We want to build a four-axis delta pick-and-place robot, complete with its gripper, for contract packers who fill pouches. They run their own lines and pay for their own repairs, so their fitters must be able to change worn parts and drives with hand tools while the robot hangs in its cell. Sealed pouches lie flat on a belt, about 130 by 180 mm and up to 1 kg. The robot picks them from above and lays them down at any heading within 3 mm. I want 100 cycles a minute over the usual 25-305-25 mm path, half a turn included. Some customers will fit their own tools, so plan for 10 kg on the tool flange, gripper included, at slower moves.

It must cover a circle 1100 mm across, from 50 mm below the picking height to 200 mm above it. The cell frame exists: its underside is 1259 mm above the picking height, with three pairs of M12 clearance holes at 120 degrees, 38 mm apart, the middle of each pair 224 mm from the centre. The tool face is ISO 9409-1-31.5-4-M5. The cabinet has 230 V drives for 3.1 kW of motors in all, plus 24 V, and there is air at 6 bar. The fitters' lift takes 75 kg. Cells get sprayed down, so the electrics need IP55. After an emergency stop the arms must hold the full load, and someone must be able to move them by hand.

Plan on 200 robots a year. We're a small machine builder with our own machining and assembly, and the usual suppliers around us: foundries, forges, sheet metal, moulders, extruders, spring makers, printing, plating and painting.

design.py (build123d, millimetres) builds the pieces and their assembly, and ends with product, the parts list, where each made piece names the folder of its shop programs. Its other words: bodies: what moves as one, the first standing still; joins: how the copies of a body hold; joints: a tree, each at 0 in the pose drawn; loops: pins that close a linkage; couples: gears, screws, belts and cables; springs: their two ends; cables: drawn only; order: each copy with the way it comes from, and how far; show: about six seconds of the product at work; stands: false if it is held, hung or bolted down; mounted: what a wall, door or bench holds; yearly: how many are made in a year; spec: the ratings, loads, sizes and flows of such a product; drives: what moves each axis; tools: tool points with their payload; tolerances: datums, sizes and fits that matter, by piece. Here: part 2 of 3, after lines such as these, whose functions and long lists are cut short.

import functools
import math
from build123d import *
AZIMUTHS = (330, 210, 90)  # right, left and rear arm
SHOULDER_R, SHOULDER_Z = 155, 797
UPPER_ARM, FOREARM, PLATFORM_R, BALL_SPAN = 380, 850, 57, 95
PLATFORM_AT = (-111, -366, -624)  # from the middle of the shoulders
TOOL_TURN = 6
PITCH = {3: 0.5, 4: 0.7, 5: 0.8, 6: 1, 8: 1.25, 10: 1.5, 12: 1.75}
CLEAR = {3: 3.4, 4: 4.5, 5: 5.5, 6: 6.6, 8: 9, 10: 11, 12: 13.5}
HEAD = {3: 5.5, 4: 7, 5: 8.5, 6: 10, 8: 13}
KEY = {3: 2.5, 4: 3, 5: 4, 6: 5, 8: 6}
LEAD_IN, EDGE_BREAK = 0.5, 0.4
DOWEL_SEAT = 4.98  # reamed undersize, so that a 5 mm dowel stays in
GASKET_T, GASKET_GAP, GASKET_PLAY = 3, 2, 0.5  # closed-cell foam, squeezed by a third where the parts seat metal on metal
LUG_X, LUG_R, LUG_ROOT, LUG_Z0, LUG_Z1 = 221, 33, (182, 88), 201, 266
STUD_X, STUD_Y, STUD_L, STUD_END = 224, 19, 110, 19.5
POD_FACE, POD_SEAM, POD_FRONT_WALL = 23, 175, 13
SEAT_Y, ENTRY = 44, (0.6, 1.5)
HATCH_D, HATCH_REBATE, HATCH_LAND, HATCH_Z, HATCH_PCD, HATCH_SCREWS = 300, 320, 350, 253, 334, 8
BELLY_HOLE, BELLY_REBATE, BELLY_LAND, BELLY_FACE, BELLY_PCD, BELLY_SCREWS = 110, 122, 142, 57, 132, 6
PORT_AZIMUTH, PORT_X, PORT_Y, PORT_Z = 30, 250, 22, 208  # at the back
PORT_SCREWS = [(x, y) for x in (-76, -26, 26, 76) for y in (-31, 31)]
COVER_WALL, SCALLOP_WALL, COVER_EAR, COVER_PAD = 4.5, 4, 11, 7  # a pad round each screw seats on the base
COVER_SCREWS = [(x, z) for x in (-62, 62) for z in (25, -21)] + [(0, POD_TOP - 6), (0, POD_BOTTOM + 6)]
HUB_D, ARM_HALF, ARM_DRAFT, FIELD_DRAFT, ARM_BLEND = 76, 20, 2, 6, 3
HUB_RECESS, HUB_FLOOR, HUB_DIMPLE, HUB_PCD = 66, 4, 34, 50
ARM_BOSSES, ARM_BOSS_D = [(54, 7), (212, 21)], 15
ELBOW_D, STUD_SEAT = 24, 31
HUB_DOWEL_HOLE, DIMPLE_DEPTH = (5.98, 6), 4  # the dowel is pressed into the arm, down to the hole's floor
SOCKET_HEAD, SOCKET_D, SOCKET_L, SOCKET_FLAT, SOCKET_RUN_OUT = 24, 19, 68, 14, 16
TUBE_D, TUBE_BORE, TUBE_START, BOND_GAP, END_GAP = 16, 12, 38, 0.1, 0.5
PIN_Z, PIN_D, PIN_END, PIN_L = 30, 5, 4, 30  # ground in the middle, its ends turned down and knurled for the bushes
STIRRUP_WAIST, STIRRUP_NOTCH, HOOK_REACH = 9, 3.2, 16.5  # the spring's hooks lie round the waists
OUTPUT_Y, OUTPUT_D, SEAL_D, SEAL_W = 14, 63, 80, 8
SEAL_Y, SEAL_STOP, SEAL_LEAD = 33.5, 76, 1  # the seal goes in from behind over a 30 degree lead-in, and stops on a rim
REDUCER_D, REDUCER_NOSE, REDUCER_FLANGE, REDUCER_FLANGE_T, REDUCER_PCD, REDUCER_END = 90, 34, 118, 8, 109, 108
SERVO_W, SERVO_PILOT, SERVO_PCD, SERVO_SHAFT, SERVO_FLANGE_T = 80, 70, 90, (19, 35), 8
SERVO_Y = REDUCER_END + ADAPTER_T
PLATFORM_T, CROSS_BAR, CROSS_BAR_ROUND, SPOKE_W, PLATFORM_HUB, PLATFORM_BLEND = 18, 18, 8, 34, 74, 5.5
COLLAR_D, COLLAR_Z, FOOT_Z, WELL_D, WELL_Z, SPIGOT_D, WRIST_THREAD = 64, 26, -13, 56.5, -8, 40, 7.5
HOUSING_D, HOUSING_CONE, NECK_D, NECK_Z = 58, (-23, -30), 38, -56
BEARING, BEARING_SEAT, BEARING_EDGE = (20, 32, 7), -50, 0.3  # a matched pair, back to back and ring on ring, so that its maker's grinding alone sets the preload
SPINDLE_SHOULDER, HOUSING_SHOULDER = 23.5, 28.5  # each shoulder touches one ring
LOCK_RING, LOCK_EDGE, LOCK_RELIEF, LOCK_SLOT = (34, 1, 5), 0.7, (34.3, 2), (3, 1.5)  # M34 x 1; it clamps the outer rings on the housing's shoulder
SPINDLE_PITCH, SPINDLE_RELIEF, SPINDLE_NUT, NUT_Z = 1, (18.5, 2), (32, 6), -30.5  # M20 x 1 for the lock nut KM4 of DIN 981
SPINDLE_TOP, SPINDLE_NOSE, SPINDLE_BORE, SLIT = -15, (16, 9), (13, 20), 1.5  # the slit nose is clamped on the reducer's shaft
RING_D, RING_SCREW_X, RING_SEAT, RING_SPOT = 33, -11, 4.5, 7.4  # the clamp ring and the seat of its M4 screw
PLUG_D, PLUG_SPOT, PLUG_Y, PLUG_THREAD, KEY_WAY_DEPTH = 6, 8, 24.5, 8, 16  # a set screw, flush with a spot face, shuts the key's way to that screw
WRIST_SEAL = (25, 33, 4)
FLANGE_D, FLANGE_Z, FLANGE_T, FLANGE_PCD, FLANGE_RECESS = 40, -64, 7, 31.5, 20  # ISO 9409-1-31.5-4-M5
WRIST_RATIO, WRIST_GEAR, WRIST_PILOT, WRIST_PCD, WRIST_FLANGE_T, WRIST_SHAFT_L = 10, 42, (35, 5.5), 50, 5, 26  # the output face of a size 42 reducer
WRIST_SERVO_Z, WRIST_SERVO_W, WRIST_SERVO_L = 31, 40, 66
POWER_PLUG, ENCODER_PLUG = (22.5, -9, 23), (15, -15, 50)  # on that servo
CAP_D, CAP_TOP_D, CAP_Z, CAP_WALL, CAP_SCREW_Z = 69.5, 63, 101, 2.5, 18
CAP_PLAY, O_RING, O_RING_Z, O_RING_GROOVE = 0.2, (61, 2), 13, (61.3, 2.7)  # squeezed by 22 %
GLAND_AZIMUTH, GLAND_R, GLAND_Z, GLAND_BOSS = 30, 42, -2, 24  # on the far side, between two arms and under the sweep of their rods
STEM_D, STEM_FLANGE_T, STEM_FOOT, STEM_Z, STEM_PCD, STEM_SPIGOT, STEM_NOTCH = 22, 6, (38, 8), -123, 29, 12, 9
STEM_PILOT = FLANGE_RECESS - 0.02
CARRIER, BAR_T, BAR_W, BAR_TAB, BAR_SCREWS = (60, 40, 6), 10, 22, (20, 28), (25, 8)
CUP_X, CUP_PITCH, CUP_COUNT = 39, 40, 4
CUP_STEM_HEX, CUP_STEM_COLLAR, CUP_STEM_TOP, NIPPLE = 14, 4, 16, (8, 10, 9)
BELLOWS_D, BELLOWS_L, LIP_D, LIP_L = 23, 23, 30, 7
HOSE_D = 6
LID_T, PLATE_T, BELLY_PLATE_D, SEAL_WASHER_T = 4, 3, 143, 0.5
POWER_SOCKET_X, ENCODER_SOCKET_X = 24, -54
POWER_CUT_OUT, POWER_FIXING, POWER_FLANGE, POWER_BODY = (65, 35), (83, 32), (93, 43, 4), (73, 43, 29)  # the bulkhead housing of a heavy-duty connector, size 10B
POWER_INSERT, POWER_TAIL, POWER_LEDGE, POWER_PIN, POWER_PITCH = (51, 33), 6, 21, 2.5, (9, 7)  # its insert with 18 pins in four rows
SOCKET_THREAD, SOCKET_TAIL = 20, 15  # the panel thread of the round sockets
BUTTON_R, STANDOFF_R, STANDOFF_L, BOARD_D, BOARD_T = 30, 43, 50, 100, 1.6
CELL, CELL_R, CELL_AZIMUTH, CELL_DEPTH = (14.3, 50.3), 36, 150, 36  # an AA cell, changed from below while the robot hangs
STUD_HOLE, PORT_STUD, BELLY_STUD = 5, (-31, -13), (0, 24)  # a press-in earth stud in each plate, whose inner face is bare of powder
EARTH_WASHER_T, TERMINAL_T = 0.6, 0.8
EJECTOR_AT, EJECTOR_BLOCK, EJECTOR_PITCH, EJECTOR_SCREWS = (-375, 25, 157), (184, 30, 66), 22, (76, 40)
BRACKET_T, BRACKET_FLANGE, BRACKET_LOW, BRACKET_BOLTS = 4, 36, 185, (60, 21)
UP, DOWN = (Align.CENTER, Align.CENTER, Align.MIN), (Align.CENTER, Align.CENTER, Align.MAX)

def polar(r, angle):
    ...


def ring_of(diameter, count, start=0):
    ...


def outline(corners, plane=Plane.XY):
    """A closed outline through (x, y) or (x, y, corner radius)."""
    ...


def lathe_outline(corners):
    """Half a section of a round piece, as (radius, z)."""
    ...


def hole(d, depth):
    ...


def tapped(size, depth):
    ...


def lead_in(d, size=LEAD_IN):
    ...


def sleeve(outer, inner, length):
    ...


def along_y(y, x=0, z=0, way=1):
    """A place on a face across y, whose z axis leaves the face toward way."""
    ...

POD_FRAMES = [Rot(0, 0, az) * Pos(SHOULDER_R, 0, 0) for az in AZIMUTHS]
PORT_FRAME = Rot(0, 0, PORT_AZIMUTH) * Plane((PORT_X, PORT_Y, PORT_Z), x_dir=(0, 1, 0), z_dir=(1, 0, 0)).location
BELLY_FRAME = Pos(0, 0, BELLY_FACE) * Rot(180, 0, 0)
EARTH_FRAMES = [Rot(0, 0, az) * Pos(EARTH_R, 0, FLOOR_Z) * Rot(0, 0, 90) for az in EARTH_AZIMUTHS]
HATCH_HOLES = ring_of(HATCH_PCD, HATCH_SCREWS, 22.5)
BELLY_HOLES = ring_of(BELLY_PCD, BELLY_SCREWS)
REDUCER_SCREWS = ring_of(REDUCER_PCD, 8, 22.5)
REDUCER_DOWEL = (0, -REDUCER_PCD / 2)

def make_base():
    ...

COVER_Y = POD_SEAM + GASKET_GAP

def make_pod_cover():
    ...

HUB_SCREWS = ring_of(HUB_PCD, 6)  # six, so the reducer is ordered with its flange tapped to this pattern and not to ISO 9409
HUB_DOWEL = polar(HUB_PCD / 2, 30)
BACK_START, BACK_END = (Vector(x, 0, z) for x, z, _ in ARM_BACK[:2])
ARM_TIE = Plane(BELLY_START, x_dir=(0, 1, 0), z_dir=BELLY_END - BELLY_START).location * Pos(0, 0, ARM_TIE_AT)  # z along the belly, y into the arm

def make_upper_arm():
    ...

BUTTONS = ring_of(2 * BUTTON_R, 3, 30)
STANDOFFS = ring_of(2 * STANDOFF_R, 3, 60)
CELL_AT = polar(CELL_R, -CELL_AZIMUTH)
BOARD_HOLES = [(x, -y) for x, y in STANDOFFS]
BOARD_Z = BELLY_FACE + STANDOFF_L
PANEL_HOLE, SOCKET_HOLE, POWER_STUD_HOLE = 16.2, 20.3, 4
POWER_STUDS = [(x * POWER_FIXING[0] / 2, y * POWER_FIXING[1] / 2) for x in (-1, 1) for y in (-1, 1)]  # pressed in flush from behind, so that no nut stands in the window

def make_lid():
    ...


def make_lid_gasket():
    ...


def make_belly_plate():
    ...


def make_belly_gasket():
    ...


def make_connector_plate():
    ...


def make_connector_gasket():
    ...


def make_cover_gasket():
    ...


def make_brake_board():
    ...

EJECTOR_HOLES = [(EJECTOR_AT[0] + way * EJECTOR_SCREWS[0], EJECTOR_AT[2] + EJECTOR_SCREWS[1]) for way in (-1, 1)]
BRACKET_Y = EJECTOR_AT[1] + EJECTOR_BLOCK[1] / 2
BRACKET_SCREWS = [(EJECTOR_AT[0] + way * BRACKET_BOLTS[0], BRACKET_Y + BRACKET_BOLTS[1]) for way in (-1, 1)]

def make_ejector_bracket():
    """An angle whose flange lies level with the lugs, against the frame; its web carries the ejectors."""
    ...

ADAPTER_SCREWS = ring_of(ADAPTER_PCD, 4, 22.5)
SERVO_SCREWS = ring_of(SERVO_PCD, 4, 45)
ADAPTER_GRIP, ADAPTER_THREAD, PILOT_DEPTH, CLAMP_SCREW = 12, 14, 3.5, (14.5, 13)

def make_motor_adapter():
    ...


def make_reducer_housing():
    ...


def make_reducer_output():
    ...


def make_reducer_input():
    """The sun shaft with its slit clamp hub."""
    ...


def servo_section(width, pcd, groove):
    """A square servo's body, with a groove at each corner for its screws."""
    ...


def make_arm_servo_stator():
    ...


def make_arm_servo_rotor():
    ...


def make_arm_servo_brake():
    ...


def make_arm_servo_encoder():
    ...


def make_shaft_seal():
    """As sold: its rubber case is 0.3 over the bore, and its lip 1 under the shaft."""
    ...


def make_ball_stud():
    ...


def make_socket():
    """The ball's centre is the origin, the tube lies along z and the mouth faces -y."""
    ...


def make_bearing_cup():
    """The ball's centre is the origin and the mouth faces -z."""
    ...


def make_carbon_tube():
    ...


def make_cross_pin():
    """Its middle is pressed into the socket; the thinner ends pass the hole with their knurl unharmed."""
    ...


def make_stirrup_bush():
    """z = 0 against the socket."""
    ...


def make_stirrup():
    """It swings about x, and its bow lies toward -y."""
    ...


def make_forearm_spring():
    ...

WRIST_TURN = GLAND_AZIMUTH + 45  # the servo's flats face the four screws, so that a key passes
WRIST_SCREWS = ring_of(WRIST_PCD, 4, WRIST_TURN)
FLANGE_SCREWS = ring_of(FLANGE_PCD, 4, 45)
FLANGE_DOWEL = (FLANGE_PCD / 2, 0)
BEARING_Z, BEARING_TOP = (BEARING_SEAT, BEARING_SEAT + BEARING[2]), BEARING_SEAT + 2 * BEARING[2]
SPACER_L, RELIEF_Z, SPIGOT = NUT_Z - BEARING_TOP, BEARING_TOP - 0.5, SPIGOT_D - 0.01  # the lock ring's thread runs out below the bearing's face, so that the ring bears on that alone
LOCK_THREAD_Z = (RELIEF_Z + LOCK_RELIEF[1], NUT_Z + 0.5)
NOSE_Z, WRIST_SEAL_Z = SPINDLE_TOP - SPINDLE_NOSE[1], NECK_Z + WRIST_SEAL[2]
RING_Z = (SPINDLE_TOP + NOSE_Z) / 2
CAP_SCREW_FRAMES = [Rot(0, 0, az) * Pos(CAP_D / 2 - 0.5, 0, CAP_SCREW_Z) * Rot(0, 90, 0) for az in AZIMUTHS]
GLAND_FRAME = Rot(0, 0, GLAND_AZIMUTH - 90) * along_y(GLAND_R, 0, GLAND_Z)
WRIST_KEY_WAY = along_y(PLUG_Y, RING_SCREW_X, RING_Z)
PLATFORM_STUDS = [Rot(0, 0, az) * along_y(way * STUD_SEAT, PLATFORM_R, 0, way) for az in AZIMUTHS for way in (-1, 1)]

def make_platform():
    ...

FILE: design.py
def make_wrist_housing():
    """Pilot, thread and bearing seat are bored in one chucking; the payload hangs on its solid shoulder."""
    top, spigot, pilot, seat, seal = WELL_Z - 0.5, SPIGOT / 2, WRIST_PILOT[0] / 2, BEARING[1] / 2, WRIST_SEAL[1] / 2
    relief, crest = LOCK_RELIEF[0] / 2, LOCK_RING[0] / 2
    outside = [(spigot - LEAD_IN, top), (spigot, top - LEAD_IN), (spigot, FOOT_Z), (HOUSING_D / 2, FOOT_Z), (HOUSING_D / 2, HOUSING_CONE[0]), (NECK_D / 2, HOUSING_CONE[1]),
               (NECK_D / 2, NECK_Z + LEAD_IN), (NECK_D / 2 - LEAD_IN, NECK_Z)]
    lower = [(seal + LEAD_IN, NECK_Z), (seal, NECK_Z + 0.8), (seal, WRIST_SEAL_Z), (HOUSING_SHOULDER / 2, WRIST_SEAL_Z)]
    upper = [(HOUSING_SHOULDER / 2, BEARING_SEAT), (seat, BEARING_SEAT), (seat, RELIEF_Z - BEARING_EDGE), (seat + BEARING_EDGE, RELIEF_Z), (relief, RELIEF_Z), (relief, LOCK_THREAD_Z[0]),
             (crest, LOCK_THREAD_Z[0]), (crest, LOCK_THREAD_Z[1]), (pilot, LOCK_THREAD_Z[1] + pilot - crest), (pilot, top - LEAD_IN), (pilot + LEAD_IN, top)]
    with BuildPart() as housing:
        revolve(lathe_outline(outside + lower + upper), Axis.Z)
        with Locations(*[(*p, FOOT_Z) for p in WRIST_SCREWS]):
            tapped(3, WRIST_THREAD)
        with Locations(WRIST_KEY_WAY):
            Cylinder(PLUG_SPOT / 2, HOUSING_D / 2 - PLUG_Y, align=UP, mode=Mode.SUBTRACT)
            hole(PLUG_D, PLUG_THREAD)
            hole(PLUG_D - PITCH[PLUG_D], KEY_WAY_DEPTH)
    return housing.part


def make_tool_flange():
    """Flange and spindle in one, solid through the bearings; its face is that of ISO 9409-1-31.5-4-M5."""
    r, rim, back, land, shoulder = BEARING[0] / 2, FLANGE_D / 2, FLANGE_Z + FLANGE_T, WRIST_SEAL[0] / 2, SPINDLE_SHOULDER / 2
    nose, relief, half = SPINDLE_NOSE[0] / 2, SPINDLE_RELIEF[0] / 2, SPINDLE_RELIEF[1] / 2
    with BuildPart() as flange:
        revolve(lathe_outline([(0, FLANGE_Z), (rim - LEAD_IN, FLANGE_Z), (rim, FLANGE_Z + LEAD_IN), (rim, back), (land, back), (land, BEARING_SEAT - 2), (shoulder, BEARING_SEAT), (r, BEARING_SEAT, BEARING_EDGE),
                               (r, NUT_Z - half), (relief, NUT_Z - half), (relief, NUT_Z + half), (r, NUT_Z + half), (r, NOSE_Z - 0.7), (r - 0.7, NOSE_Z),
                               (nose, NOSE_Z), (nose, SPINDLE_TOP - LEAD_IN), (nose - LEAD_IN, SPINDLE_TOP), (0, SPINDLE_TOP)]), Axis.Z)
        with Locations(Pos(0, 0, FLANGE_Z) * Rot(180, 0, 0)):
            hole(FLANGE_RECESS, 3)
            lead_in(FLANGE_RECESS)
        with Locations((0, 0, SPINDLE_TOP)):
            hole(*SPINDLE_BORE)  # H7
            lead_in(SPINDLE_BORE[0])
            for turn in (0, 90):
                Box(BEARING[0], SLIT, SPINDLE_NOSE[1], rotation=(0, 0, turn), align=DOWN, mode=Mode.SUBTRACT)
        with Locations(*[(*p, back) for p in FLANGE_SCREWS + [FLANGE_DOWEL]]):
            hole(5, FLANGE_T)
    return flange.part


def make_inner_spacer():
    """It passes the nut's force through the lock ring to the inner rings; its length sets nothing."""
    return sleeve(SPINDLE_SHOULDER, BEARING[0] + 0.1, SPACER_L)


def make_bearing_lock_ring():
    """z = 0 on the outer ring that it clamps; a pin spanner takes its four slots."""
    d, _, high = LOCK_RING
    with BuildPart() as ring:
        add(sleeve(d, HOUSING_SHOULDER, high))
        chamfer(ring.edges().filter_by(GeomType.CIRCLE).sort_by(SortBy.RADIUS)[-2:], LOCK_EDGE)
        with Locations((0, 0, high)):
            for turn in (0, 90):
                Box(d + 2, *LOCK_SLOT, rotation=(0, 0, turn), align=DOWN, mode=Mode.SUBTRACT)
    return ring.part


def make_spindle_clamp():
    """A slit ring; its screw, at 4.5 N m, shuts the spindle's nose for about 20 N m."""
    high = SPINDLE_NOSE[1]
    with BuildPart() as ring:
        Cylinder(RING_D / 2, high)
        Cylinder(SPINDLE_NOSE[0] / 2 + 0.01, high, mode=Mode.SUBTRACT)
        chamfer(ring.edges().filter_by(GeomType.CIRCLE), 0.3)
        Box(RING_D, SLIT, high, align=(Align.MAX, Align.CENTER, Align.CENTER), mode=Mode.SUBTRACT)
        with Locations(along_y(RING_D / 2, RING_SCREW_X)):
            hole(RING_SPOT, RING_D / 2 - RING_SEAT)
            hole(CLEAR[4], RING_D / 2)
            hole(4, RING_D)
    return ring.part


def make_wrist_cover():
    inner, knee, rim = COLLAR_D / 2 + CAP_PLAY, COLLAR_Z + 1, PLATFORM_T / 2
    with BuildPart() as cover:
        revolve(lathe_outline([(0, rim), (CAP_D / 2, rim), (CAP_D / 2, knee, 100), (CAP_TOP_D / 2, CAP_Z, 4.5), (0, CAP_Z)]), Axis.Z)
        revolve(lathe_outline([(0, rim), (inner + 0.7, rim), (inner, rim + 2), (inner, knee), (CAP_TOP_D / 2 - CAP_WALL, CAP_Z - CAP_WALL, 2), (0, CAP_Z - CAP_WALL)]), Axis.Z, mode=Mode.SUBTRACT)
        with Locations(*CAP_SCREW_FRAMES):
            hole(CLEAR[3], 4)
            Cylinder(3.75, 1, align=UP, mode=Mode.SUBTRACT)
    return cover.part


def make_wrist_cover_seal():
    with BuildPart() as ring:
        Torus(sum(O_RING) / 2, O_RING[1] / 2)
    return ring.part


def make_wrist_seal():
    """As sold: its rubber case is 0.2 over the bore, and its lip 0.6 under the shaft."""
    r, out, wide = WRIST_SEAL[0] / 2 - 0.3, WRIST_SEAL[1] / 2 + 0.1, WRIST_SEAL[2]
    with BuildPart() as seal:
        revolve(lathe_outline([(r + 0.9, 0), (out - 0.2, 0), (out, 0.4), (out, wide), (out - 1.2, wide), (out - 1.2, 1.2), (r + 1.7, 1.2), (r + 0.9, wide - 0.4), (r, wide - 0.8), (r + 0.9, 1.2)]), Axis.Z)
    return seal.part


def make_wrist_bearing_inner_ring():
    with BuildPart() as ring:
        add(sleeve(24, BEARING[0], BEARING[2]))
        chamfer(ring.edges().filter_by(GeomType.CIRCLE).sort_by(SortBy.RADIUS)[:2], BEARING_EDGE)
    return ring.part


def make_wrist_bearing_outer_ring():
    with BuildPart() as ring:
        add(sleeve(BEARING[1], 28, BEARING[2]))
        chamfer(ring.edges().filter_by(GeomType.CIRCLE).sort_by(SortBy.RADIUS)[-2:], BEARING_EDGE)
        with Locations((0, 0, 1)):
            add(sleeve(28, 24.1, BEARING[2] - 2))
    return ring.part


def make_spindle_nut():
    r, (d, high) = BEARING[0] / 2, SPINDLE_NUT
    with BuildPart() as nut:
        revolve(lathe_outline([(r, 0), (13, 0), (d / 2, 1.7), (d / 2, high), (r, high)]), Axis.Z)
        with PolarLocations(d / 2, 4):
            Box(4, 4, high, align=UP, mode=Mode.SUBTRACT)
    return nut.part


def make_wrist_reducer_housing():
    with BuildPart() as housing:
        with BuildSketch(Plane.XY.offset(WELL_Z)):
            Rectangle(WRIST_GEAR + 0.5, WRIST_GEAR + 0.5, rotation=GLAND_AZIMUTH)
            Circle(WELL_D / 2 - 0.25, mode=Mode.INTERSECT)
            with Locations(*WRIST_SCREWS):
                Circle(CLEAR[3] / 2, mode=Mode.SUBTRACT)
        extrude(amount=WRIST_FLANGE_T)
        with Locations((0, 0, WELL_Z)):
            Cylinder(WRIST_PILOT[0] / 2 - 0.01, WRIST_PILOT[1], align=DOWN)
            Cylinder(WRIST_GEAR / 2, WRIST_SERVO_Z - WELL_Z, align=UP)
        with BuildSketch(Plane.XY.offset(WRIST_SERVO_Z)):
            RectangleRounded(WRIST_SERVO_W, WRIST_SERVO_W, 3, rotation=WRIST_TURN)
        extrude(amount=-WRIST_FLANGE_T)
        with Locations((0, 0, WRIST_SERVO_Z)):
            hole(30, 23)  # the planet stage; the output's bearings lie under it
            hole(15.06, WRIST_SERVO_Z - SPINDLE_TOP)
    return housing.part


def make_wrist_reducer_output():
    r, tip, step = SPINDLE_BORE[0] / 2 - 0.005, WELL_Z - WRIST_SHAFT_L, WELL_Z - WRIST_PILOT[1] - 1
    with BuildPart() as output:
        revolve(lathe_outline([(0, tip), (r - 0.5, tip), (r, tip + 0.5), (r, step), (7.5, step), (7.5, 8.1), (14.9, 8.1), (14.9, 24), (2.6, 24), (2.6, 12), (0, 12)]), Axis.Z)
    return output.part


def make_wrist_reducer_input():
    """The sun pinion on the end of the servo's shaft."""
    with BuildPart() as pinion:
        with Locations((0, 0, WRIST_SERVO_Z - 6)):
            Cylinder(2.5, 12, align=DOWN)
    return pinion.part


def make_wrist_servo_stator():
    with BuildPart() as stator:
        with BuildSketch():
            RectangleRounded(WRIST_SERVO_W, WRIST_SERVO_W, 3)
        extrude(amount=5)
        extrude(servo_section(WRIST_SERVO_W, 46, 8), amount=WRIST_SERVO_L - 18)
        Cylinder(14.99, 2.5, align=DOWN)
        revolve(lathe_outline([(0, -3), (4.03, -3), (4.03, 8.9), (10.4, 8.9), (10.4, 40.1), (4.03, 40.1), (4.03, WRIST_SERVO_L), (0, WRIST_SERVO_L)]), Axis.Z, mode=Mode.SUBTRACT)
        with Locations(POWER_PLUG):
            Box(6, 10, 14, align=UP)  # keyed power socket with its plug
    return stator.part


def make_wrist_servo_rotor():
    with BuildPart() as rotor:
        revolve(lathe_outline([(0, -6), (4, -6), (4, 9), (10, 9), (10, 40), (4, 40), (4, WRIST_SERVO_L - 8), (0, WRIST_SERVO_L - 8)]), Axis.Z)
    return rotor.part


def make_wrist_servo_encoder():
    with BuildPart() as encoder:
        with Locations((0, 0, WRIST_SERVO_L)):
            Cylinder(18.5, 18, align=DOWN)
        fillet(encoder.faces().sort_by(Axis.Z)[-1].edges(), 2)
        with Locations((0, 0, WRIST_SERVO_L - 6)):
            hole(9, 12)
        with Locations(ENCODER_PLUG):
            Box(8, 10, 12, rotation=(0, 0, -45), align=UP)  # keyed encoder socket with its plug
    return encoder.part


# ================================================================ Gripper, in the platform's frame

STEM_SCREWS = ring_of(STEM_PCD, 4)
BAR_Z = STEM_Z - CARRIER[2]
CUP_YS = [CUP_PITCH * (k - (CUP_COUNT - 1) / 2) for k in range(CUP_COUNT)]
BAR_HOLES = [(BAR_SCREWS[0], way * BAR_SCREWS[1]) for way in (-1, 1)]


def make_tool_stem():
    r, rim, pilot, foot, spigot = STEM_D / 2, FLANGE_D / 2, STEM_PILOT / 2, STEM_FOOT[0] / 2, STEM_SPIGOT / 2 - 0.02
    under, over = FLANGE_Z - STEM_FLANGE_T, STEM_Z + STEM_FOOT[1]
    with BuildPart() as stem:
        revolve(lathe_outline([(0, FLANGE_Z + 2.5), (pilot - 0.5, FLANGE_Z + 2.5), (pilot, FLANGE_Z + 2), (pilot, FLANGE_Z), (rim, FLANGE_Z), (rim, under), (r, under), (r, over), (foot, over), (foot, STEM_Z),
                               (spigot, STEM_Z), (spigot, STEM_Z - 3.5), (spigot - 0.5, STEM_Z - 4), (0, STEM_Z - 4)]), Axis.Z)
        with Locations((0, 0, FLANGE_Z)):
            with Locations(*FLANGE_SCREWS):
                hole(CLEAR[5], STEM_FLANGE_T)
            with Locations(FLANGE_DOWEL):
                hole(DOWEL_SEAT, STEM_FLANGE_T)
        with BuildSketch(Plane.XY.offset(over)):  # notches that let the flange screws and their key pass
            with PolarLocations(FLANGE_PCD / 2 + 5, 4, 45):
                SlotCenterToCenter(10, STEM_NOTCH)
        extrude(amount=-STEM_FOOT[1], mode=Mode.SUBTRACT)
        with Locations(*[(*p, over) for p in STEM_SCREWS]):
            hole(5, STEM_FOOT[1])
    return stem.part


def make_cup_carrier():
    with BuildPart() as carrier:
        with BuildSketch():
            RectangleRounded(*CARRIER[:2], 6)
            Circle(STEM_SPIGOT / 2, mode=Mode.SUBTRACT)
            with Locations(*STEM_SCREWS, *BAR_HOLES, *[(-x, y) for x, y in BAR_HOLES]):
                Circle(CLEAR[5] / 2, mode=Mode.SUBTRACT)
        extrude(amount=CARRIER[2])
    return carrier.part


def cup_bar_plan():
    with BuildSketch() as plan:
        with Locations((CUP_X, 0)):
            SlotCenterToCenter(2 * CUP_YS[-1], BAR_W, rotation=90)
        with Locations((BAR_TAB[0], 0)):
            Rectangle(CUP_X - BAR_TAB[0], BAR_TAB[1], align=(Align.MIN, Align.CENTER))
        fillet([v for v in plan.vertices() if abs(v.Y) < BAR_TAB[1]], 3.5)
    return plan.sketch


def make_cup_bar():
    with BuildPart() as bar:
        extrude(cup_bar_plan(), amount=-BAR_T)
        with Locations(*[(CUP_X, y) for y in CUP_YS]):
            hole(10.5, BAR_T)
        with Locations(*BAR_HOLES):
            hole(5, BAR_T)
    return bar.part


def make_cup_stem():
    """z = 0 under the bar; the thread points up and the cup's nipple down."""
    neck, barb, long = NIPPLE[0] / 2, NIPPLE[1] / 2, CUP_STEM_COLLAR + NIPPLE[2]
    with BuildPart() as stem:
        with BuildSketch():
            RegularPolygon(CUP_STEM_HEX / 2, 6, major_radius=False)
        extrude(amount=-CUP_STEM_COLLAR)
        revolve(lathe_outline([(0, -long), (neck, -long), (barb, 3 - long), (barb, 4 - long), (neck, 4 - long), (neck, 0), (4.2, 0), (4.2, 2), (5, 2.8), (5, CUP_STEM_TOP - 0.7), (4.3, CUP_STEM_TOP), (0, CUP_STEM_TOP)]), Axis.Z)
        with Locations((0, 0, CUP_STEM_TOP)):
            hole(5, 6)
            hole(4.2, CUP_STEM_TOP + long)
    return stem.part


def make_cup_bellows():
    """z = 0 against the stem's collar; as sold, with its bore a millimetre under the nipple."""
    r, neck, barb = BELLOWS_D / 2, NIPPLE[0] / 2 - 0.5, NIPPLE[1] / 2 - 0.5
    folds = [(r - 0.5 * (k % 2), -10 - 2.5 * k, 3) for k in range(5)]
    with BuildPart() as bellows:
        revolve(lathe_outline([(neck, 0), (r - 2, 0), (r, -2, 1), *folds, (r - 2.5, -BELLOWS_L), (7, -BELLOWS_L), (r - 2.5, -19), (r - 2.5, -12), (barb, -10), (barb, 4 - NIPPLE[2]), (neck, 4 - NIPPLE[2])]), Axis.Z)
    return bellows.part


def make_cup_lip():
    with BuildPart() as lip:
        revolve(lathe_outline([(7, 0), (9, 0), (9, -2), (LIP_D / 2, 0.6 - LIP_L), (LIP_D / 2, -LIP_L), (LIP_D / 2 - 1, -LIP_L), (7, -2.6)]), Axis.Z)
    return lip.part


# ================================================================ Standard parts


def make_cap_screw(size, length):
    with BuildPart() as screw:
        Cylinder(HEAD[size] / 2, size, align=UP)
        Cylinder(size / 2, length, align=DOWN)
        chamfer([screw.edges().sort_by(Axis.Z)[k] for k in (0, -1)], size / 10)
        with BuildSketch(Plane.XY.offset(size)):
            RegularPolygon(KEY[size] / 2, 6, major_radius=False)
        extrude(amount=-0.55 * size, mode=Mode.SUBTRACT)
    return screw.part


def make_button_screw(size, length):
    r, high = 0.95 * size, 0.55 * size
    with BuildPart() as screw:
        revolve(lathe_outline([(0, -length), (size / 2 - 0.36, -length), (size / 2, 0.36 - length), (size / 2, 0), (r, 0), (r, 0.15 * high), (0.9 * r, 0.5 * high, size / 2), (0.42 * r, high), (0, high)]), Axis.Z)
        with BuildSketch(Plane.XY.offset(high)):
            RegularPolygon(size / 3, 6, major_radius=False)
        extrude(amount=-0.6 * high, mode=Mode.SUBTRACT)
    return screw.part


def make_pin(d, length, end=0.4):
    with BuildPart() as pin:
        Cylinder(d / 2, length, align=UP)
        chamfer(pin.edges().filter_by(GeomType.CIRCLE), end)
    return pin.part


def make_threaded_rod(size, length):
    with BuildPart() as rod:
        Cylinder(size / 2, length, align=DOWN)
        chamfer(rod.edges().filter_by(GeomType.CIRCLE), 0.6)
    return rod.part


def make_nut(size, flats, high):
    with BuildPart() as nut:
        with BuildSketch():
            RegularPolygon(flats / 2, 6, major_radius=False)
            Circle(size / 2, mode=Mode.SUBTRACT)
        extrude(amount=high)
        edge = min(flats / 16, high / 4)
        revolve(lathe_outline([(0, 0), (flats / 2, 0), (0.58 * flats, edge), (0.58 * flats, high - edge), (flats / 2, high), (0, high)]), Axis.Z, mode=Mode.INTERSECT)
    return nut.part


def make_lock_nut():
    """M12, with its nylon insert's collar."""
    with BuildPart() as nut:
        add(make_nut(12, 18, 10.8))
        revolve(lathe_outline([(6, 10.8), (8.45, 10.8), (8.45, 13, 2), (7.2, 14.4), (6, 14.4)]), Axis.Z)
    return nut.part


def make_set_screw(size, length):
    with BuildPart() as screw:
        Cylinder(size / 2, length, align=DOWN)
        chamfer(screw.edges().sort_by(Axis.Z)[0], size / 10)
        with BuildSketch():
            RegularPolygon(size / 4, 6, major_radius=False)
        extrude(amount=-0.39 * size, mode=Mode.SUBTRACT)
    return screw.part


def make_press_in_stud(size):
    """z = 0 flush with the plate's face."""
    with BuildPart() as stud:
        Cylinder(size / 2, 12, align=UP)
        chamfer(stud.edges().sort_by(Axis.Z)[-1], 0.12 * size)
    return stud.part


def make_ring_terminal():
    """The wire leaves along x."""
    with BuildPart() as terminal:
        with BuildSketch():
            Circle(4.75)
            Rectangle(8, 3.4, align=(Align.MIN, Align.CENTER))
            Circle(2.65, mode=Mode.SUBTRACT)
        extrude(amount=TERMINAL_T)
        with BuildSketch(Plane.YZ.offset(7.3)):
            with Locations((0, 2)):
                Circle(2.45)
                Circle(1.5, mode=Mode.SUBTRACT)
        extrude(amount=10.5)
    return terminal.part


def make_cable_gland():
    with BuildPart() as gland:
        revolve(lathe_outline([(4.5, -8), (8, -8), (8, 5.5), (10.6, 5.5), (10.6, 20, 4), (7.6, 25), (4.5, 25)]), Axis.Z)
        with BuildSketch():
            RegularPolygon(9.5, 6, major_radius=False)
            Circle(4.5, mode=Mode.SUBTRACT)
        extrude(amount=3.5)
    return gland.part


def make_panel_socket(flange, nose, front, insert, rings):
    """A round keyed socket with its own seal under the flange; z = 0 on the panel's front. rings: diameter and count of each ring of 1 mm contacts."""
    r, mouth, face = SOCKET_THREAD / 2, nose / 2 - 1.2, front - 0.5
    with BuildPart() as socket:
        revolve(lathe_outline([(0, -SOCKET_TAIL), (r, -SOCKET_TAIL), (r, 0), (flange / 2, 0), (flange / 2, 4), (nose / 2, 4), (nose / 2, front), (mouth, front), (mouth, 5),
                               (insert / 2, 5), (insert / 2, face), (0, face)]), Axis.Z)
        with Locations(*[(*p, face) for ring in rings for p in ring_of(*ring)]):
            hole(1, 8)
        with Locations((0, insert / 2, face)):
            Box(1.5, 1.6, 8, align=DOWN, mode=Mode.SUBTRACT)
    return socket.part


def make_power_socket():
    """It has its own seal under the flange, and four pegs for the levers of the cable's hood; z = 0 on the panel's front."""
    with BuildPart() as housing:
        with BuildSketch():
            RectangleRounded(*POWER_FLANGE[:2], 4)
            with Locations(*POWER_STUDS):
                Circle(CLEAR[4] / 2, mode=Mode.SUBTRACT)
        extrude(amount=POWER_FLANGE[2])
        with BuildSketch():
            RectangleRounded(*POWER_BODY[:2], 8)
        extrude(amount=POWER_BODY[2])
        with Locations(*[along_y(y * POWER_BODY[1] / 2, x * 22, POWER_LEDGE, y) for x in (-1, 1) for y in (-1, 1)]):
            Cylinder(2.5, 4.5, align=UP)
        Box(POWER_INSERT[0] + 1, POWER_CUT_OUT[1], POWER_LEDGE, align=UP, mode=Mode.SUBTRACT)
        with BuildSketch(Plane.XY.offset(POWER_LEDGE)):
            RectangleRounded(*POWER_CUT_OUT, 2)
        extrude(amount=POWER_BODY[2], mode=Mode.SUBTRACT)
    return housing.part


def make_power_socket_insert():
    """Pins, since the live side is the cable's; the earth contacts at its two ends meet first."""
    face, (along, across) = POWER_LEDGE + 3, POWER_PITCH
    with BuildPart() as insert:
        with Locations((0, 0, -POWER_TAIL)):
            Box(*POWER_INSERT, POWER_TAIL + face + 15, align=UP)
        with Locations((0, 0, POWER_LEDGE)):
            Box(POWER_CUT_OUT[0] - 1, POWER_INSERT[1] - 2, face - POWER_LEDGE, align=UP)
        with Locations((0, 0, face)):
            Box(POWER_INSERT[0] - 3, POWER_INSERT[1] - 3, 15, align=UP, mode=Mode.SUBTRACT)
            with GridLocations(along, 3 * across, 5, 2):
                Cylinder(POWER_PIN / 2, 11, align=UP)
            with GridLocations(along, across, 4, 2):
                Cylinder(POWER_PIN / 2, 11, align=UP)
            with GridLocations(POWER_INSERT[0] + 1, 0, 2, 1):
                Box(1, 8, 14, align=UP)
    return insert.part


def make_hybrid_plug():
    """z = 0 at the mouth of its coupling nut; its tail grips the cable."""
    with BuildPart() as plug:
        revolve(lathe_outline([(8.5, 0), (10.5, 0), (11, 0.5), (11, 15), (9.5, 16), (9.5, 36), (6.5, 44), (CABLE_D / 2, 44), (CABLE_D / 2, 32), (0, 32), (0, 9), (8.5, 9)]), Axis.Z)
    return plug.part


def make_push_button():
    with BuildPart() as button:
        revolve(lathe_outline([(0, -26), (7, -26), (7, -15), (8, -15), (8, 0), (9, 0), (9, 1.5), (8.5, 2), (6.2, 2), (6.2, 1), (6, 1), (6, 2.3), (0, 2.3)]), Axis.Z)
        with Locations((-4, 0, -26), (4, 0, -26)):
            Box(0.5, 2.8, 7, align=DOWN)
    return button.part


def make_push_in_fitting():
    with BuildPart() as fitting:
        revolve(lathe_outline([(1.25, -4), (2.1, -4), (2.5, -3.6), (2.5, 0), (5, 0), (5, 13), (3.9, 13.5), (3.9, 14.5), (4.8, 14.5), (4.8, 16), (HOSE_D / 2, 16), (HOSE_D / 2, 2), (1.25, 2)]), Axis.Z)
        with BuildSketch():
            RegularPolygon(5.1, 6, major_radius=False)
            Circle(4, mode=Mode.SUBTRACT)
        extrude(amount=4)
    return fitting.part


def make_battery_holder():
    """A tube with its own seal under the flange; z = 0 on the panel's front."""
    with BuildPart() as holder:
        revolve(lathe_outline([(0, -CELL_DEPTH - 3), (9, -CELL_DEPTH - 3), (9, -12), (10, -12), (10, 0), (12.5, 0), (12.5, 3), (9, 3), (9, 9), (7.5, 9), (7.5, -CELL_DEPTH), (0, -CELL_DEPTH)]), Axis.Z)
    return holder.part


def make_battery_cap():
    """It screws onto the holder's neck, and carries the sprung contact."""
    end = CELL[1] + 0.2 - CELL_DEPTH
    with BuildPart() as cap:
        revolve(lathe_outline([(9, 3), (11.5, 3), (11.5, end + 2.5, 1), (0, end + 2.5), (0, end), (7.5, end), (7.5, 10), (9, 10)]), Axis.Z)
        with PolarLocations(12, 12):
            Cylinder(1.2, end + 2.5, align=UP, mode=Mode.SUBTRACT)
    return cap.part


EJECTOR_PORTS = [EJECTOR_PITCH * (k - 3.5) for k in range(2 * CUP_COUNT)]


def make_ejector_block():
    """Eight ejectors with their valves and vacuum switches on one manifold; z = 0 underneath."""
    long, deep, high = EJECTOR_BLOCK
    with BuildPart() as block:
        Box(long, deep, high, align=UP)
        with Locations(*[(x + EJECTOR_PITCH / 2, -deep / 2, 0) for x in EJECTOR_PORTS[:-1]]):
            Box(1, 2, high, align=UP, mode=Mode.SUBTRACT)
        with Locations(*[(x, 0, 0) for x in EJECTOR_PORTS]):
            Cylinder(6, 8, align=DOWN)
            hole(HOSE_D, 8)
        with Locations(*[along_y(-deep / 2, x, 38, -1) for x in EJECTOR_PORTS]):
            Cylinder(4.5, 2, align=UP)
        with Locations(along_y(deep / 2, -33, 12), along_y(deep / 2, 33, 12)):  # air inlet and valve socket
            Cylinder(8, 14, align=UP)
            Cylinder(5, 14, align=UP, mode=Mode.SUBTRACT)
        with Locations(*[along_y(deep / 2, way * EJECTOR_SCREWS[0], EJECTOR_SCREWS[1]) for way in (-1, 1)]):
            hole(5, 12)
    return block.part


CABLE_D, BUNDLE_D, CLIP_REACH, CLIP_HIGH = 9, 14.6, 13, 9  # the clip lifts the cable over the arm's rib


def make_tie(rod_d, load_d):
    """A cable tie round a rod at the origin and what lies against it on +x; without a rod, round the load alone."""
    reach = (rod_d + load_d) / 2 if rod_d else 0

    def loop(grow):
        a, b = rod_d / 2 + grow, load_d / 2 + grow
        with BuildSketch() as shape:
            with Locations((reach, 0)):
                Circle(b)
            if rod_d:
                Circle(a)
                s = (a - b) / reach
                c = math.sqrt(1 - s * s)
                Polygon((a * s, -a * c), (reach + b * s, -b * c), (reach + b * s, b * c), (a * s, a * c), align=None)
        return shape.sketch

    with BuildPart() as tie:
        extrude(loop(1.2), amount=2.4, both=True)
        with Locations((reach + load_d / 2 + 3, 0, 0)):
            Box(5, 6, 7)
        extrude(loop(0), amount=4, both=True, mode=Mode.SUBTRACT)
    return tie.part


def make_arm_tie():
    """A cable tie round the upper arm and the cable under it; the origin lies on the belly."""
    start, end = (Plane(ARM_TIE).to_local_coords(p) for p in (BACK_START, BACK_END))
    high, draft, r = start.Y + (end.Y - start.Y) * (2.4 - start.Z) / (end.Z - start.Z), ARM_HALF * math.tan(math.radians(ARM_DRAFT)), CABLE_D / 2
    slope = math.atan2(r + draft, ARM_HALF) + math.asin(r / math.hypot(r + draft, ARM_HALF))
    inside = outline([(0, draft - ARM_HALF * math.tan(slope), r), (ARM_HALF, draft), (ARM_HALF, high - draft), (0, high), (-ARM_HALF, high - draft), (-ARM_HALF, draft)])
    with BuildPart() as tie:
        with BuildSketch():
            add(inside)
            offset(amount=1.2)
        extrude(amount=2.4, both=True)
        with Locations((0, high + 3, 0)):
            Box(6, 5, 7)
        extrude(inside, amount=4, both=True, mode=Mode.SUBTRACT)
    return tie.part


def make_cable_clip():
    """Its screw stands at the origin, and the cable runs along x."""
    with BuildPart() as clip:
        with Locations((0, -3, 0)):
            Box(12, 20, 3, align=UP)
        with Locations((0, 2 - CLIP_REACH, 0)):
            Box(12, 4, CLIP_HIGH, align=UP)
        with Locations((0, -CLIP_REACH, CLIP_HIGH)):
            Cylinder(CABLE_D / 2 + 1.5, 12, rotation=(0, 90, 0))
            Cylinder(CABLE_D / 2, 12, rotation=(0, 90, 0), mode=Mode.SUBTRACT)
        Cylinder(3.2, 3, align=UP, mode=Mode.SUBTRACT)
    return clip.part




def shoulder_angle(az, at=PLATFORM_AT):
    """How far the arm at that azimuth stands above level, with the platform at that place."""
    u, v, w = (Rot(0, 0, -az) * Pos(at)).position
    u += PLATFORM_R - SHOULDER_R
    d = math.hypot(u, w)
    return math.degrees(math.atan2(-u, w) % (2 * math.pi) - 1.5 * math.pi + math.acos((d * d + UPPER_ARM**2 + v * v - FOREARM**2) / (2 * d * UPPER_ARM)))


def rod_frame(k, way):
    """At an elbow ball: z along the rod, y across the pair."""
    top = (ARMS[k] * Pos(UPPER_ARM, way * BALL_SPAN / 2, 0)).position
    foot = (PLATFORM * Rot(0, 0, AZIMUTHS[k]) * Pos(PLATFORM_R, way * BALL_SPAN / 2, 0)).position
    return Plane(top, x_dir=TANGENTS[k].cross(foot - top), z_dir=foot - top).location


BASE = Pos(0, 0, SHOULDER_Z)
PODS = [BASE * frame for frame in POD_FRAMES]
ANGLES = [shoulder_angle(az) for az in AZIMUTHS]
TANGENTS = [Vector(*polar(1, az + 90), 0) for az in AZIMUTHS]
ARMS = [pod * Rot(0, -angle, 0) for pod, angle in zip(PODS, ANGLES)]
PLATFORM = BASE * Pos(PLATFORM_AT)
TOOL = PLATFORM * Rot(0, 0, TOOL_TURN)
PAIRS = [(k, way) for k in range(3) for way in (-1, 1)]
RODS = [rod_frame(k, way) for k, way in PAIRS]
SOCKETS = [rod * end * Rot(0, 0, 90 - 90 * way) for rod, (_, way) in zip(RODS, PAIRS) for end in (Pos(), Pos(0, 0, FOREARM) * Rot(0, 180, 0))]
STIRRUPS = [Plane((socket * Pos(0, 0, PIN_Z)).position, x_dir=Plane(socket).x_dir, z_dir=Plane(socket).x_dir.cross(TANGENTS[n // 4] * PAIRS[n // 2][1])).location for n, socket in enumerate(SOCKETS)]
PACKS = [(4 * k + end, 4 * k + 2 + end) for k in range(3) for end in (0, 1)]  # the two stirrups of each spring
SPRINGS = [STIRRUPS[a] * along_y(-HOOK_REACH, way=-1) * Rot(0, 0, 90) for a, _ in PACKS]
DRIVES = [pod * along_y(0) for pod in PODS]
OUTPUTS = [arm * along_y(0) for arm in ARMS]
PORT, BELLY = (BASE * frame * Pos(0, 0, PLATE_T) for frame in (PORT_FRAME, BELLY_FRAME))  # on the plates' outer faces
LID, HOLDER = BASE * Pos(0, 0, HATCH_Z), BELLY * Pos(CELL_AT)
FLIP = Rot(180, 0, 0)

EARTH_SCREWS = [BASE * frame for frame in EARTH_FRAMES]
POWER_SOCKET, ENCODER_SOCKET = PORT * Pos(POWER_SOCKET_X, 0), PORT * Pos(ENCODER_SOCKET_X, 0)
EARTH_STUDS = [frame * Rot(0, 0, 90) * FLIP for frame in (PORT * Pos(PORT_STUD), BELLY * Pos(BELLY_STUD))]
EARTHS = EARTH_SCREWS + [stud * Pos(0, 0, PLATE_T) for stud in EARTH_STUDS]
HYBRID_PLUG = BELLY * Pos(0, 0, 5)
CUPS = [TOOL * Pos(way * CUP_X, y, BAR_Z - BAR_T) for way in (-1, 1) for y in CUP_YS]
LUG_HOLES = [BASE * Rot(0, 0, az) * Pos(STUD_X, y, LUG_Z0) for az in AZIMUTHS for y in (-STUD_Y, STUD_Y)]
HOSE_TIES = [(3, 160, 0), (3, 540, 0), (2, 300, 0), (2, 760, 135), (2, 110, 0)]  # rod, how far down it, and where the hoses lie round it
CABLE_TIES = [(4, 130), (4, 350), (4, 540), (4, 690)]
CLIP, TIE = ARMS[2] * along_y(4 - ARM_HALF, *ARM_BOSSES[1], -1), ARMS[2] * ARM_TIE
GLAND, WRIST_MOTOR = PLATFORM * GLAND_FRAME, PLATFORM * Pos(0, 0, WRIST_SERVO_Z) * Rot(0, 0, WRIST_TURN)
ROD_BODIES = [f"rod {k + 1}{'a' if way < 0 else 'b'}" for k, way in PAIRS]

# The two bundles of four hoses, about the middle of the shoulders: body, place, and how far the hoses spread there
FRONT_BUNDLE = [(ROD_BODIES[3], (-160, -402, -412), 3.5), (ROD_BODIES[3], (-76, -450, -443), 4), ("platform", (10, -490, -454), 4), ("platform", (72, -506, -468), 3.1),
                ("platform", (143, -520, -535), 7), ("platform", (112, -515, -602), 3.1), ("platform", (50, -495, -646), 6)]
SLACK_LOOP = [(ROD_BODIES[2], (-400, -305, -158), 4), (ROD_BODIES[2], (-480, -290, -168), 3.1), (ROD_BODIES[2], (-520, -262, -128), 9), (ROD_BODIES[2], (-480, -225, -84), 8), (ROD_BODIES[2], (-415, -212, -84), 4)]
REAR_BUNDLE = [(ROD_BODIES[2], (-232, -372, -625), 4), ("platform", (-256, -335, -682), 4), ("platform", (-232, -285, -665), 3.1), ("platform", (-212, -238, -628), 4), ("platform", (-160, -228, -622), 5)]
BUNDLE_TIES = [(FRONT_BUNDLE, 5), (SLACK_LOOP, 1), (REAR_BUNDLE, 2), (FRONT_BUNDLE, 3)]


def bundle_frame(bundle, m):
    """At point m of a bundle, with z along it."""
    run = Vector(bundle[min(m + 1, len(bundle) - 1)][1]) - Vector(bundle[max(m - 1, 0)][1])
    return BASE * Plane(bundle[m][1], x_dir=run.cross(Vector(0, 1, 0)), z_dir=run).location


if __name__ == "__main__":
    base, pod_cover, cover_gasket, upper_arm, motor_adapter = make_base(), make_pod_cover(), make_cover_gasket(), make_upper_arm(), make_motor_adapter()
    reducer_housing, reducer_output, reducer_input, shaft_seal = make_reducer_housing(), make_reducer_output(), make_reducer_input(), make_shaft_seal()
    stator, rotor, brake, encoder = make_arm_servo_stator(), make_arm_servo_rotor(), make_arm_servo_brake(), make_arm_servo_encoder()
    ball_stud, socket, bearing_cup, carbon_tube = make_ball_stud(), make_socket(), make_bearing_cup(), make_carbon_tube()
    stirrup, bush, spring, cross_pin = make_stirrup(), make_stirrup_bush(), make_forearm_spring(), make_cross_pin()
    cup_bar, cup_stem, bellows, lip, fitting = make_cup_bar(), make_cup_stem(), make_cup_bellows(), make_cup_lip(), make_push_in_fitting()
    m8x20, m6x20, m6x12, m5x20, m5x16, m5x12, m5x10 = (make_cap_screw(*size) for size in ((8, 20), (6, 20), (6, 12), (5, 20), (5, 16), (5, 12), (5, 10)))
    m4x20, m4x12, m3x16, m3x8, button_m3x8 = make_cap_screw(4, 20), make_cap_screw(4, 12), make_cap_screw(3, 16), make_cap_screw(3, 8), make_button_screw(3, 8)
    dowel_5, dowel_6, mounting_stud, mounting_nut, washer = make_pin(5, 12), make_pin(6, 12), make_threaded_rod(12, STUD_L), make_lock_nut(), sleeve(24, 13, 2.5)
    m4_nut, button_nut, stem_nut, standoff = make_nut(4, 7, 3.2), make_nut(16, 18, 3), make_nut(10, 14, 3), make_nut(3, 5.5, STANDOFF_L)
    power_stud, push_button, seal_washer = make_press_in_stud(POWER_STUD_HOLE), make_push_button(), sleeve(7, 3.2, SEAL_WASHER_T)
    inner_ring, outer_ring, m20_nut = make_wrist_bearing_inner_ring(), make_wrist_bearing_outer_ring(), make_nut(20, 24, 3)
    earth_washer, earth_terminal, earth_stud, earth_nut = sleeve(10, 5.3, EARTH_WASHER_T), make_ring_terminal(), make_press_in_stud(STUD_HOLE), make_nut(5, 8, 4.7)
    hose_tie, cable_tie, bundle_tie = make_tie(TUBE_D, BUNDLE_D), make_tie(TUBE_D, CABLE_D), make_tie(0, BUNDLE_D)

    assembly = Compound(children=[
        BASE * base,  # Base-1
        *[p * Pos(0, 0, STUD_L - STUD_END) * mounting_stud for p in LUG_HOLES],  # Mounting stud
        *[p * FLIP * washer for p in LUG_HOLES],  # Mounting washer
        *[p * FLIP * Pos(0, 0, 2.5) * mounting_nut for p in LUG_HOLES],  # Mounting nut
        *[p * earth_washer for p in EARTHS],  # Earth washer
        *[p * Pos(0, 0, EARTH_WASHER_T) * earth_terminal for p in EARTHS],  # Earth terminal
        *[p * Pos(0, 0, EARTH_WASHER_T + TERMINAL_T) * m5x10 for p in EARTH_SCREWS],  # Earth screw
        *[p * earth_stud for p in EARTH_STUDS],  # Earth stud
        *[p * Pos(0, 0, PLATE_T + EARTH_WASHER_T + TERMINAL_T) * earth_nut for p in EARTH_STUDS],  # Earth nut
        LID * Pos(0, 0, -GASKET_GAP) * make_lid_gasket(),  # Lid gasket-1
        LID * make_lid(),  # Lid-1
        *[LID * Pos(*p, LID_T) * m5x12 for p in HATCH_HOLES],  # Lid screw
        PORT * Pos(0, 0, -PLATE_T - GASKET_GAP) * make_connector_gasket(),  # Connector gasket-1
        PORT * Pos(0, 0, -PLATE_T) * make_connector_plate(),  # Connector plate-1
        *[PORT * Pos(p) * m5x10 for p in PORT_SCREWS],  # Connector plate screw
        *[POWER_SOCKET * Pos(*p, -PLATE_T) * power_stud for p in POWER_STUDS],  # Power socket stud
        POWER_SOCKET * make_power_socket(),  # Power socket-1
        POWER_SOCKET * make_power_socket_insert(),  # Power socket insert-1
        *[POWER_SOCKET * Pos(*p, POWER_FLANGE[2]) * m4_nut for p in POWER_STUDS],  # Power socket nut
        ENCODER_SOCKET * make_panel_socket(26, 23, 18, 17, [(12.6, 11), (6.2, 5), (0, 1)]),  # Encoder socket-1
        ENCODER_SOCKET * Pos(0, 0, -PLATE_T) * FLIP * m20_nut,  # Encoder socket nut-1
        BELLY * Pos(0, 0, -PLATE_T - GASKET_GAP) * make_belly_gasket(),  # Belly gasket-1
        BELLY * Pos(0, 0, -PLATE_T) * make_belly_plate(),  # Belly plate-1
        *[BELLY * Pos(p) * m5x10 for p in BELLY_HOLES],  # Belly plate screw
        *[BELLY * Pos(p) * push_button for p in BUTTONS],  # Brake release button
        *[BELLY * Pos(*p, -PLATE_T) * FLIP * button_nut for p in BUTTONS],  # Button nut
        BELLY * make_panel_socket(25, 17, 14, 12.5, [(9, 8), (3.4, 2)]),  # Hybrid socket-1
        BELLY * Pos(0, 0, -PLATE_T) * FLIP * m20_nut,  # Hybrid socket nut-1
        HYBRID_PLUG * make_hybrid_plug(),  # Hybrid plug-1
        HOLDER * make_battery_holder(),  # Battery holder-1
        HOLDER * Pos(0, 0, -PLATE_T) * FLIP * m20_nut,  # Battery holder nut-1
        HOLDER * Pos(0, 0, 0.2 - CELL_DEPTH) * make_pin(*CELL),  # Encoder battery-1
        HOLDER * make_battery_cap(),  # Battery cap-1
        *[BELLY * Pos(*p, -PLATE_T) * FLIP * standoff for p in STANDOFFS],  # Standoff
        *[BELLY * Pos(p) * seal_washer for p in STANDOFFS],  # Sealing washer
        *[BELLY * Pos(*p, SEAL_WASHER_T) * m3x8 for p in STANDOFFS],  # Standoff screw
        BASE * Pos(0, 0, BOARD_Z) * make_brake_board(),  # Brake board-1
        *[BASE * Pos(*p, BOARD_Z + BOARD_T) * m3x8 for p in BOARD_HOLES],  # Board screw
        BASE * make_ejector_bracket(),  # Ejector bracket-1
        *[BASE * Pos(*p, LUG_Z1 - BRACKET_T) * FLIP * m6x12 for p in BRACKET_SCREWS],  # Bracket screw
        BASE * Pos(EJECTOR_AT) * make_ejector_block(),  # Vacuum ejectors-1
        *[BASE * along_y(BRACKET_Y + BRACKET_T, x, z) * m5x12 for x, z in EJECTOR_HOLES],  # Ejector screw

        *[d * Pos(0, 0, SEAL_Y) * FLIP * shaft_seal for d in DRIVES],  # Shaft seal
        *[d * Pos(*REDUCER_DOWEL, SEAT_Y - 6) * dowel_5 for d in DRIVES],  # Reducer dowel
        *[d * reducer_housing for d in DRIVES],  # Reducer housing
        *[o * reducer_output for o in OUTPUTS],  # Reducer output
        *[d * reducer_input for d in DRIVES],  # Reducer input
        *[d * along_y(6, CLAMP_SCREW[0], REDUCER_END + CLAMP_SCREW[1]) * m5x16 for d in DRIVES],  # Clamp screw
        *[d * Pos(*p, SEAT_Y + REDUCER_FLANGE_T) * m5x16 for d in DRIVES for p in REDUCER_SCREWS],  # Reducer screw
        *[d * Pos(0, 0, REDUCER_END) * motor_adapter for d in DRIVES],  # Motor adapter
        *[d * Pos(*p, REDUCER_END + ADAPTER_GRIP) * m5x20 for d in DRIVES for p in ADAPTER_SCREWS],  # Adapter screw
        *[d * Pos(0, 0, SERVO_Y) * stator for d in DRIVES],  # Arm servo stator
        *[d * Pos(0, 0, SERVO_Y) * rotor for d in DRIVES],  # Arm servo rotor
        *[d * Pos(0, 0, SERVO_Y) * brake for d in DRIVES],  # Arm servo brake
        *[d * Pos(0, 0, SERVO_Y) * encoder for d in DRIVES],  # Arm servo encoder
        *[d * Pos(*p, SERVO_Y + SERVO_FLANGE_T) * m6x20 for d in DRIVES for p in SERVO_SCREWS],  # Servo screw
        *[d * Pos(0, 0, POD_SEAM) * cover_gasket for d in DRIVES],  # Cover gasket
        *[pod * pod_cover for pod in PODS],  # Pod cover
        *[pod * along_y(COVER_Y + COVER_EAR, x, z) * m4x20 for pod in PODS for x, z in COVER_SCREWS],  # Cover screw

        *[arm * upper_arm for arm in ARMS],  # Upper arm
        *[o * Pos(*HUB_DOWEL, OUTPUT_Y - HUB_DOWEL_HOLE[1]) * dowel_6 for o in OUTPUTS],  # Hub dowel
        *[o * Pos(*p, HUB_FLOOR) * FLIP * m8x20 for o in OUTPUTS for p in HUB_SCREWS],  # Hub screw
        CLIP * make_cable_clip(),  # Cable clip-1
        CLIP * Pos(0, 0, 3) * m6x12,  # Clip screw-1
        TIE * make_arm_tie(),  # Arm tie-1
        *[ARMS[k] * along_y(way * STUD_SEAT, UPPER_ARM, 0, way) * ball_stud for k, way in PAIRS],  # Ball stud
        *[PLATFORM * p * ball_stud for p in PLATFORM_STUDS],  # Ball stud
        *[rod * Pos(0, 0, TUBE_START) * carbon_tube for rod in RODS],  # Carbon tube
        *[s * socket for s in SOCKETS],  # Socket
        *[s * along_y(0) * bearing_cup for s in SOCKETS],  # Bearing cup
        *[s * Pos(0, 0, PIN_Z) * Rot(0, 90, 0) * cross_pin for s in SOCKETS],  # Cross pin
        *[s * Pos(way * SOCKET_D / 2, 0, PIN_Z) * Rot(0, 90 * way, 0) * bush for s in SOCKETS for way in (-1, 1)],  # Stirrup bush
        *[s * stirrup for s in STIRRUPS],  # Stirrup
        *[s * spring for s in SPRINGS],  # Forearm spring
        *[RODS[n] * Pos(0, 0, z) * Rot(0, 0, turn) * hose_tie for n, z, turn in HOSE_TIES],  # Hose tie
        *[RODS[n] * Pos(0, 0, z) * Rot(0, 0, -90) * cable_tie for n, z in CABLE_TIES],  # Cable tie
        *[bundle_frame(*place) * bundle_tie for place in BUNDLE_TIES],  # Bundle tie

        PLATFORM * make_platform(),  # Platform-1
        PLATFORM * make_wrist_housing(),  # Wrist housing-1
        *[PLATFORM * Pos(0, 0, z) * outer_ring for z in BEARING_Z],  # Wrist bearing outer ring
        *[TOOL * Pos(0, 0, z) * inner_ring for z in BEARING_Z],  # Wrist bearing inner ring
        PLATFORM * Pos(0, 0, BEARING_TOP) * make_bearing_lock_ring(),  # Bearing lock ring-1
        TOOL * Pos(0, 0, BEARING_TOP) * make_inner_spacer(),  # Inner spacer-1
        PLATFORM * Pos(0, 0, WRIST_SEAL_Z) * FLIP * make_wrist_seal(),  # Wrist seal-1
        TOOL * make_tool_flange(),  # Tool flange-1
        TOOL * Pos(0, 0, NUT_Z) * make_spindle_nut(),  # Spindle nut-1
        PLATFORM * Pos(0, 0, RING_Z) * make_spindle_clamp(),  # Spindle clamp-1
        PLATFORM * along_y(RING_SEAT, RING_SCREW_X, RING_Z) * m4x12,  # Spindle clamp screw-1
        PLATFORM * WRIST_KEY_WAY * make_set_screw(PLUG_D, 6),  # Access plug-1
        PLATFORM * make_wrist_reducer_housing(),  # Wrist reducer housing-1
        TOOL * make_wrist_reducer_output(),  # Wrist reducer output-1
        PLATFORM * make_wrist_reducer_input(),  # Wrist reducer input-1
        *[PLATFORM * Pos(*p, WELL_Z + WRIST_FLANGE_T) * m3x16 for p in WRIST_SCREWS],  # Wrist screw
        WRIST_MOTOR * make_wrist_servo_stator(),  # Wrist servo stator-1
        WRIST_MOTOR * make_wrist_servo_rotor(),  # Wrist servo rotor-1
        WRIST_MOTOR * make_wrist_servo_encoder(),  # Wrist servo encoder-1
        GLAND * make_cable_gland(),  # Cable gland-1
        PLATFORM * Pos(0, 0, O_RING_Z) * make_wrist_cover_seal(),  # Wrist cover seal-1
        PLATFORM * make_wrist_cover(),  # Wrist cover-1
        *[PLATFORM * p * seal_washer for p in CAP_SCREW_FRAMES],  # Sealing washer
        *[PLATFORM * p * Pos(0, 0, SEAL_WASHER_T) * button_m3x8 for p in CAP_SCREW_FRAMES],  # Wrist cover screw

        TOOL * make_tool_stem(),  # Tool stem-1
        TOOL * Pos(*FLANGE_DOWEL, FLANGE_Z - 6) * dowel_5,  # Flange dowel-1
        *[TOOL * Pos(*p, FLANGE_Z - STEM_FLANGE_T) * FLIP * m5x12 for p in FLANGE_SCREWS],  # Flange screw
        TOOL * Pos(0, 0, BAR_Z) * make_cup_carrier(),  # Cup carrier-1
        *[TOOL * Pos(*p, BAR_Z) * FLIP * m5x12 for p in STEM_SCREWS],  # Carrier screw
        *[TOOL * Rot(0, 0, turn) * Pos(0, 0, BAR_Z) * cup_bar for turn in (180, 0)],  # Cup bar
        *[TOOL * Rot(0, 0, turn) * Pos(*p, STEM_Z) * m5x16 for turn in (180, 0) for p in BAR_HOLES],  # Bar screw
        *[c * cup_stem for c in CUPS],  # Cup stem
        *[c * Pos(0, 0, BAR_T) * stem_nut for c in CUPS],  # Stem nut
        *[c * Pos(0, 0, CUP_STEM_TOP) * fitting for c in CUPS],  # Push-in fitting
        *[c * Pos(0, 0, -CUP_STEM_COLLAR) * bellows for c in CUPS],  # Suction cup bellows
        *[c * Pos(0, 0, -CUP_STEM_COLLAR - BELLOWS_L) * lip for c in CUPS],  # Suction cup lip
    ])


# ================================================================ Cables and hoses


def at(frame, *point):
    return [round(v, 3) for v in (frame * Pos(*point)).position]


def way_of(frame, *direction):
    return [round(v, 5) for v in (frame * Pos(*direction)).position - frame.position]


def copies(name, first=1, count=1):
    return [f"{name}-{n}" for n in range(first, first + count)]


def share(name, k, count=1):
    """The k-th set of so many copies."""
    return copies(name, k * count + 1, count)


def cable(d, finish, points):
    """points: (body, place) or (body, place, direction); a direction that is left off follows the neighbours."""
    through = []
    for n, (body, place, *given) in enumerate(points):
        before, here, after = (Vector(points[min(max(m, 0), len(points) - 1)][1]) for m in (n - 1, n, n + 1))
        run = sum((v.normalized() for v in (here - before, after - here) if v.length), Vector()).normalized()
        through.append([body, [round(v, 1) for v in place], given[0] if given else [round(v, 3) for v in run]])
    return {"d": d, "finish": finish, "through": through}


def tied(n, z, x=0, y=0, turn=0):
    return (ROD_BODIES[n], at(RODS[n] * Rot(0, 0, turn), x, y, z), way_of(RODS[n], 0, 0, 1))


def inside(r, turn, z):
    """A point in the drum, turned from the connector plate's direction."""
    return ("base", at(BASE, *polar(r, PORT_AZIMUTH + turn), z))


def to_hybrid_socket(way):
    """Down the bowl and under the board, between a pillar and a button."""
    return [inside(125, 12 * way, 140), inside(72, 10 * way, 97), inside(28, 14 * way, 95), ("base", at(BASE, *polar(4, PORT_AZIMUTH + 90 * way), BELLY_FACE + 12), [0, 0, -1])]


def on_board(plug, way):
    return ("base", at(BASE, *plug, BOARD_TOP), [0, 0, way])


def on_earth(n, way):
    """The end of an earth lead, leaving its terminal or, against the way, entering it."""
    return ("base", at(EARTHS[n], 17.8, 0, EARTH_WASHER_T + 2), way_of(EARTHS[n], way, 0, 0))


def wrist_cores(side, *way):
    """Power or encoder cores, out of their jacket: from the gland up the well, beside the reducer, to their plug on the servo."""
    well = PLATFORM * Rot(0, 0, GLAND_AZIMUTH)
    return [("platform", at(well, GLAND_R - 8, side, GLAND_Z), way_of(well, -1, 0, 0)), ("platform", at(well, 23.5, side, GLAND_Z + 10.5), [0, 0, 1]),
            *[("platform", at(WRIST_MOTOR, p), [0, 0, 1]) for p in ((22, side - 12.5, -WRIST_FLANGE_T), *way)]]


def from_power(x, y, deep=55):
    return [("base", at(POWER_SOCKET, x, y, z), way_of(PORT, 0, 0, -1)) for z in (-POWER_TAIL, -deep)]


def from_encoder(x, y, deep=55):
    return [("base", at(ENCODER_SOCKET, x, y, z), way_of(PORT, 0, 0, -1)) for z in (-SOCKET_TAIL, -deep)]
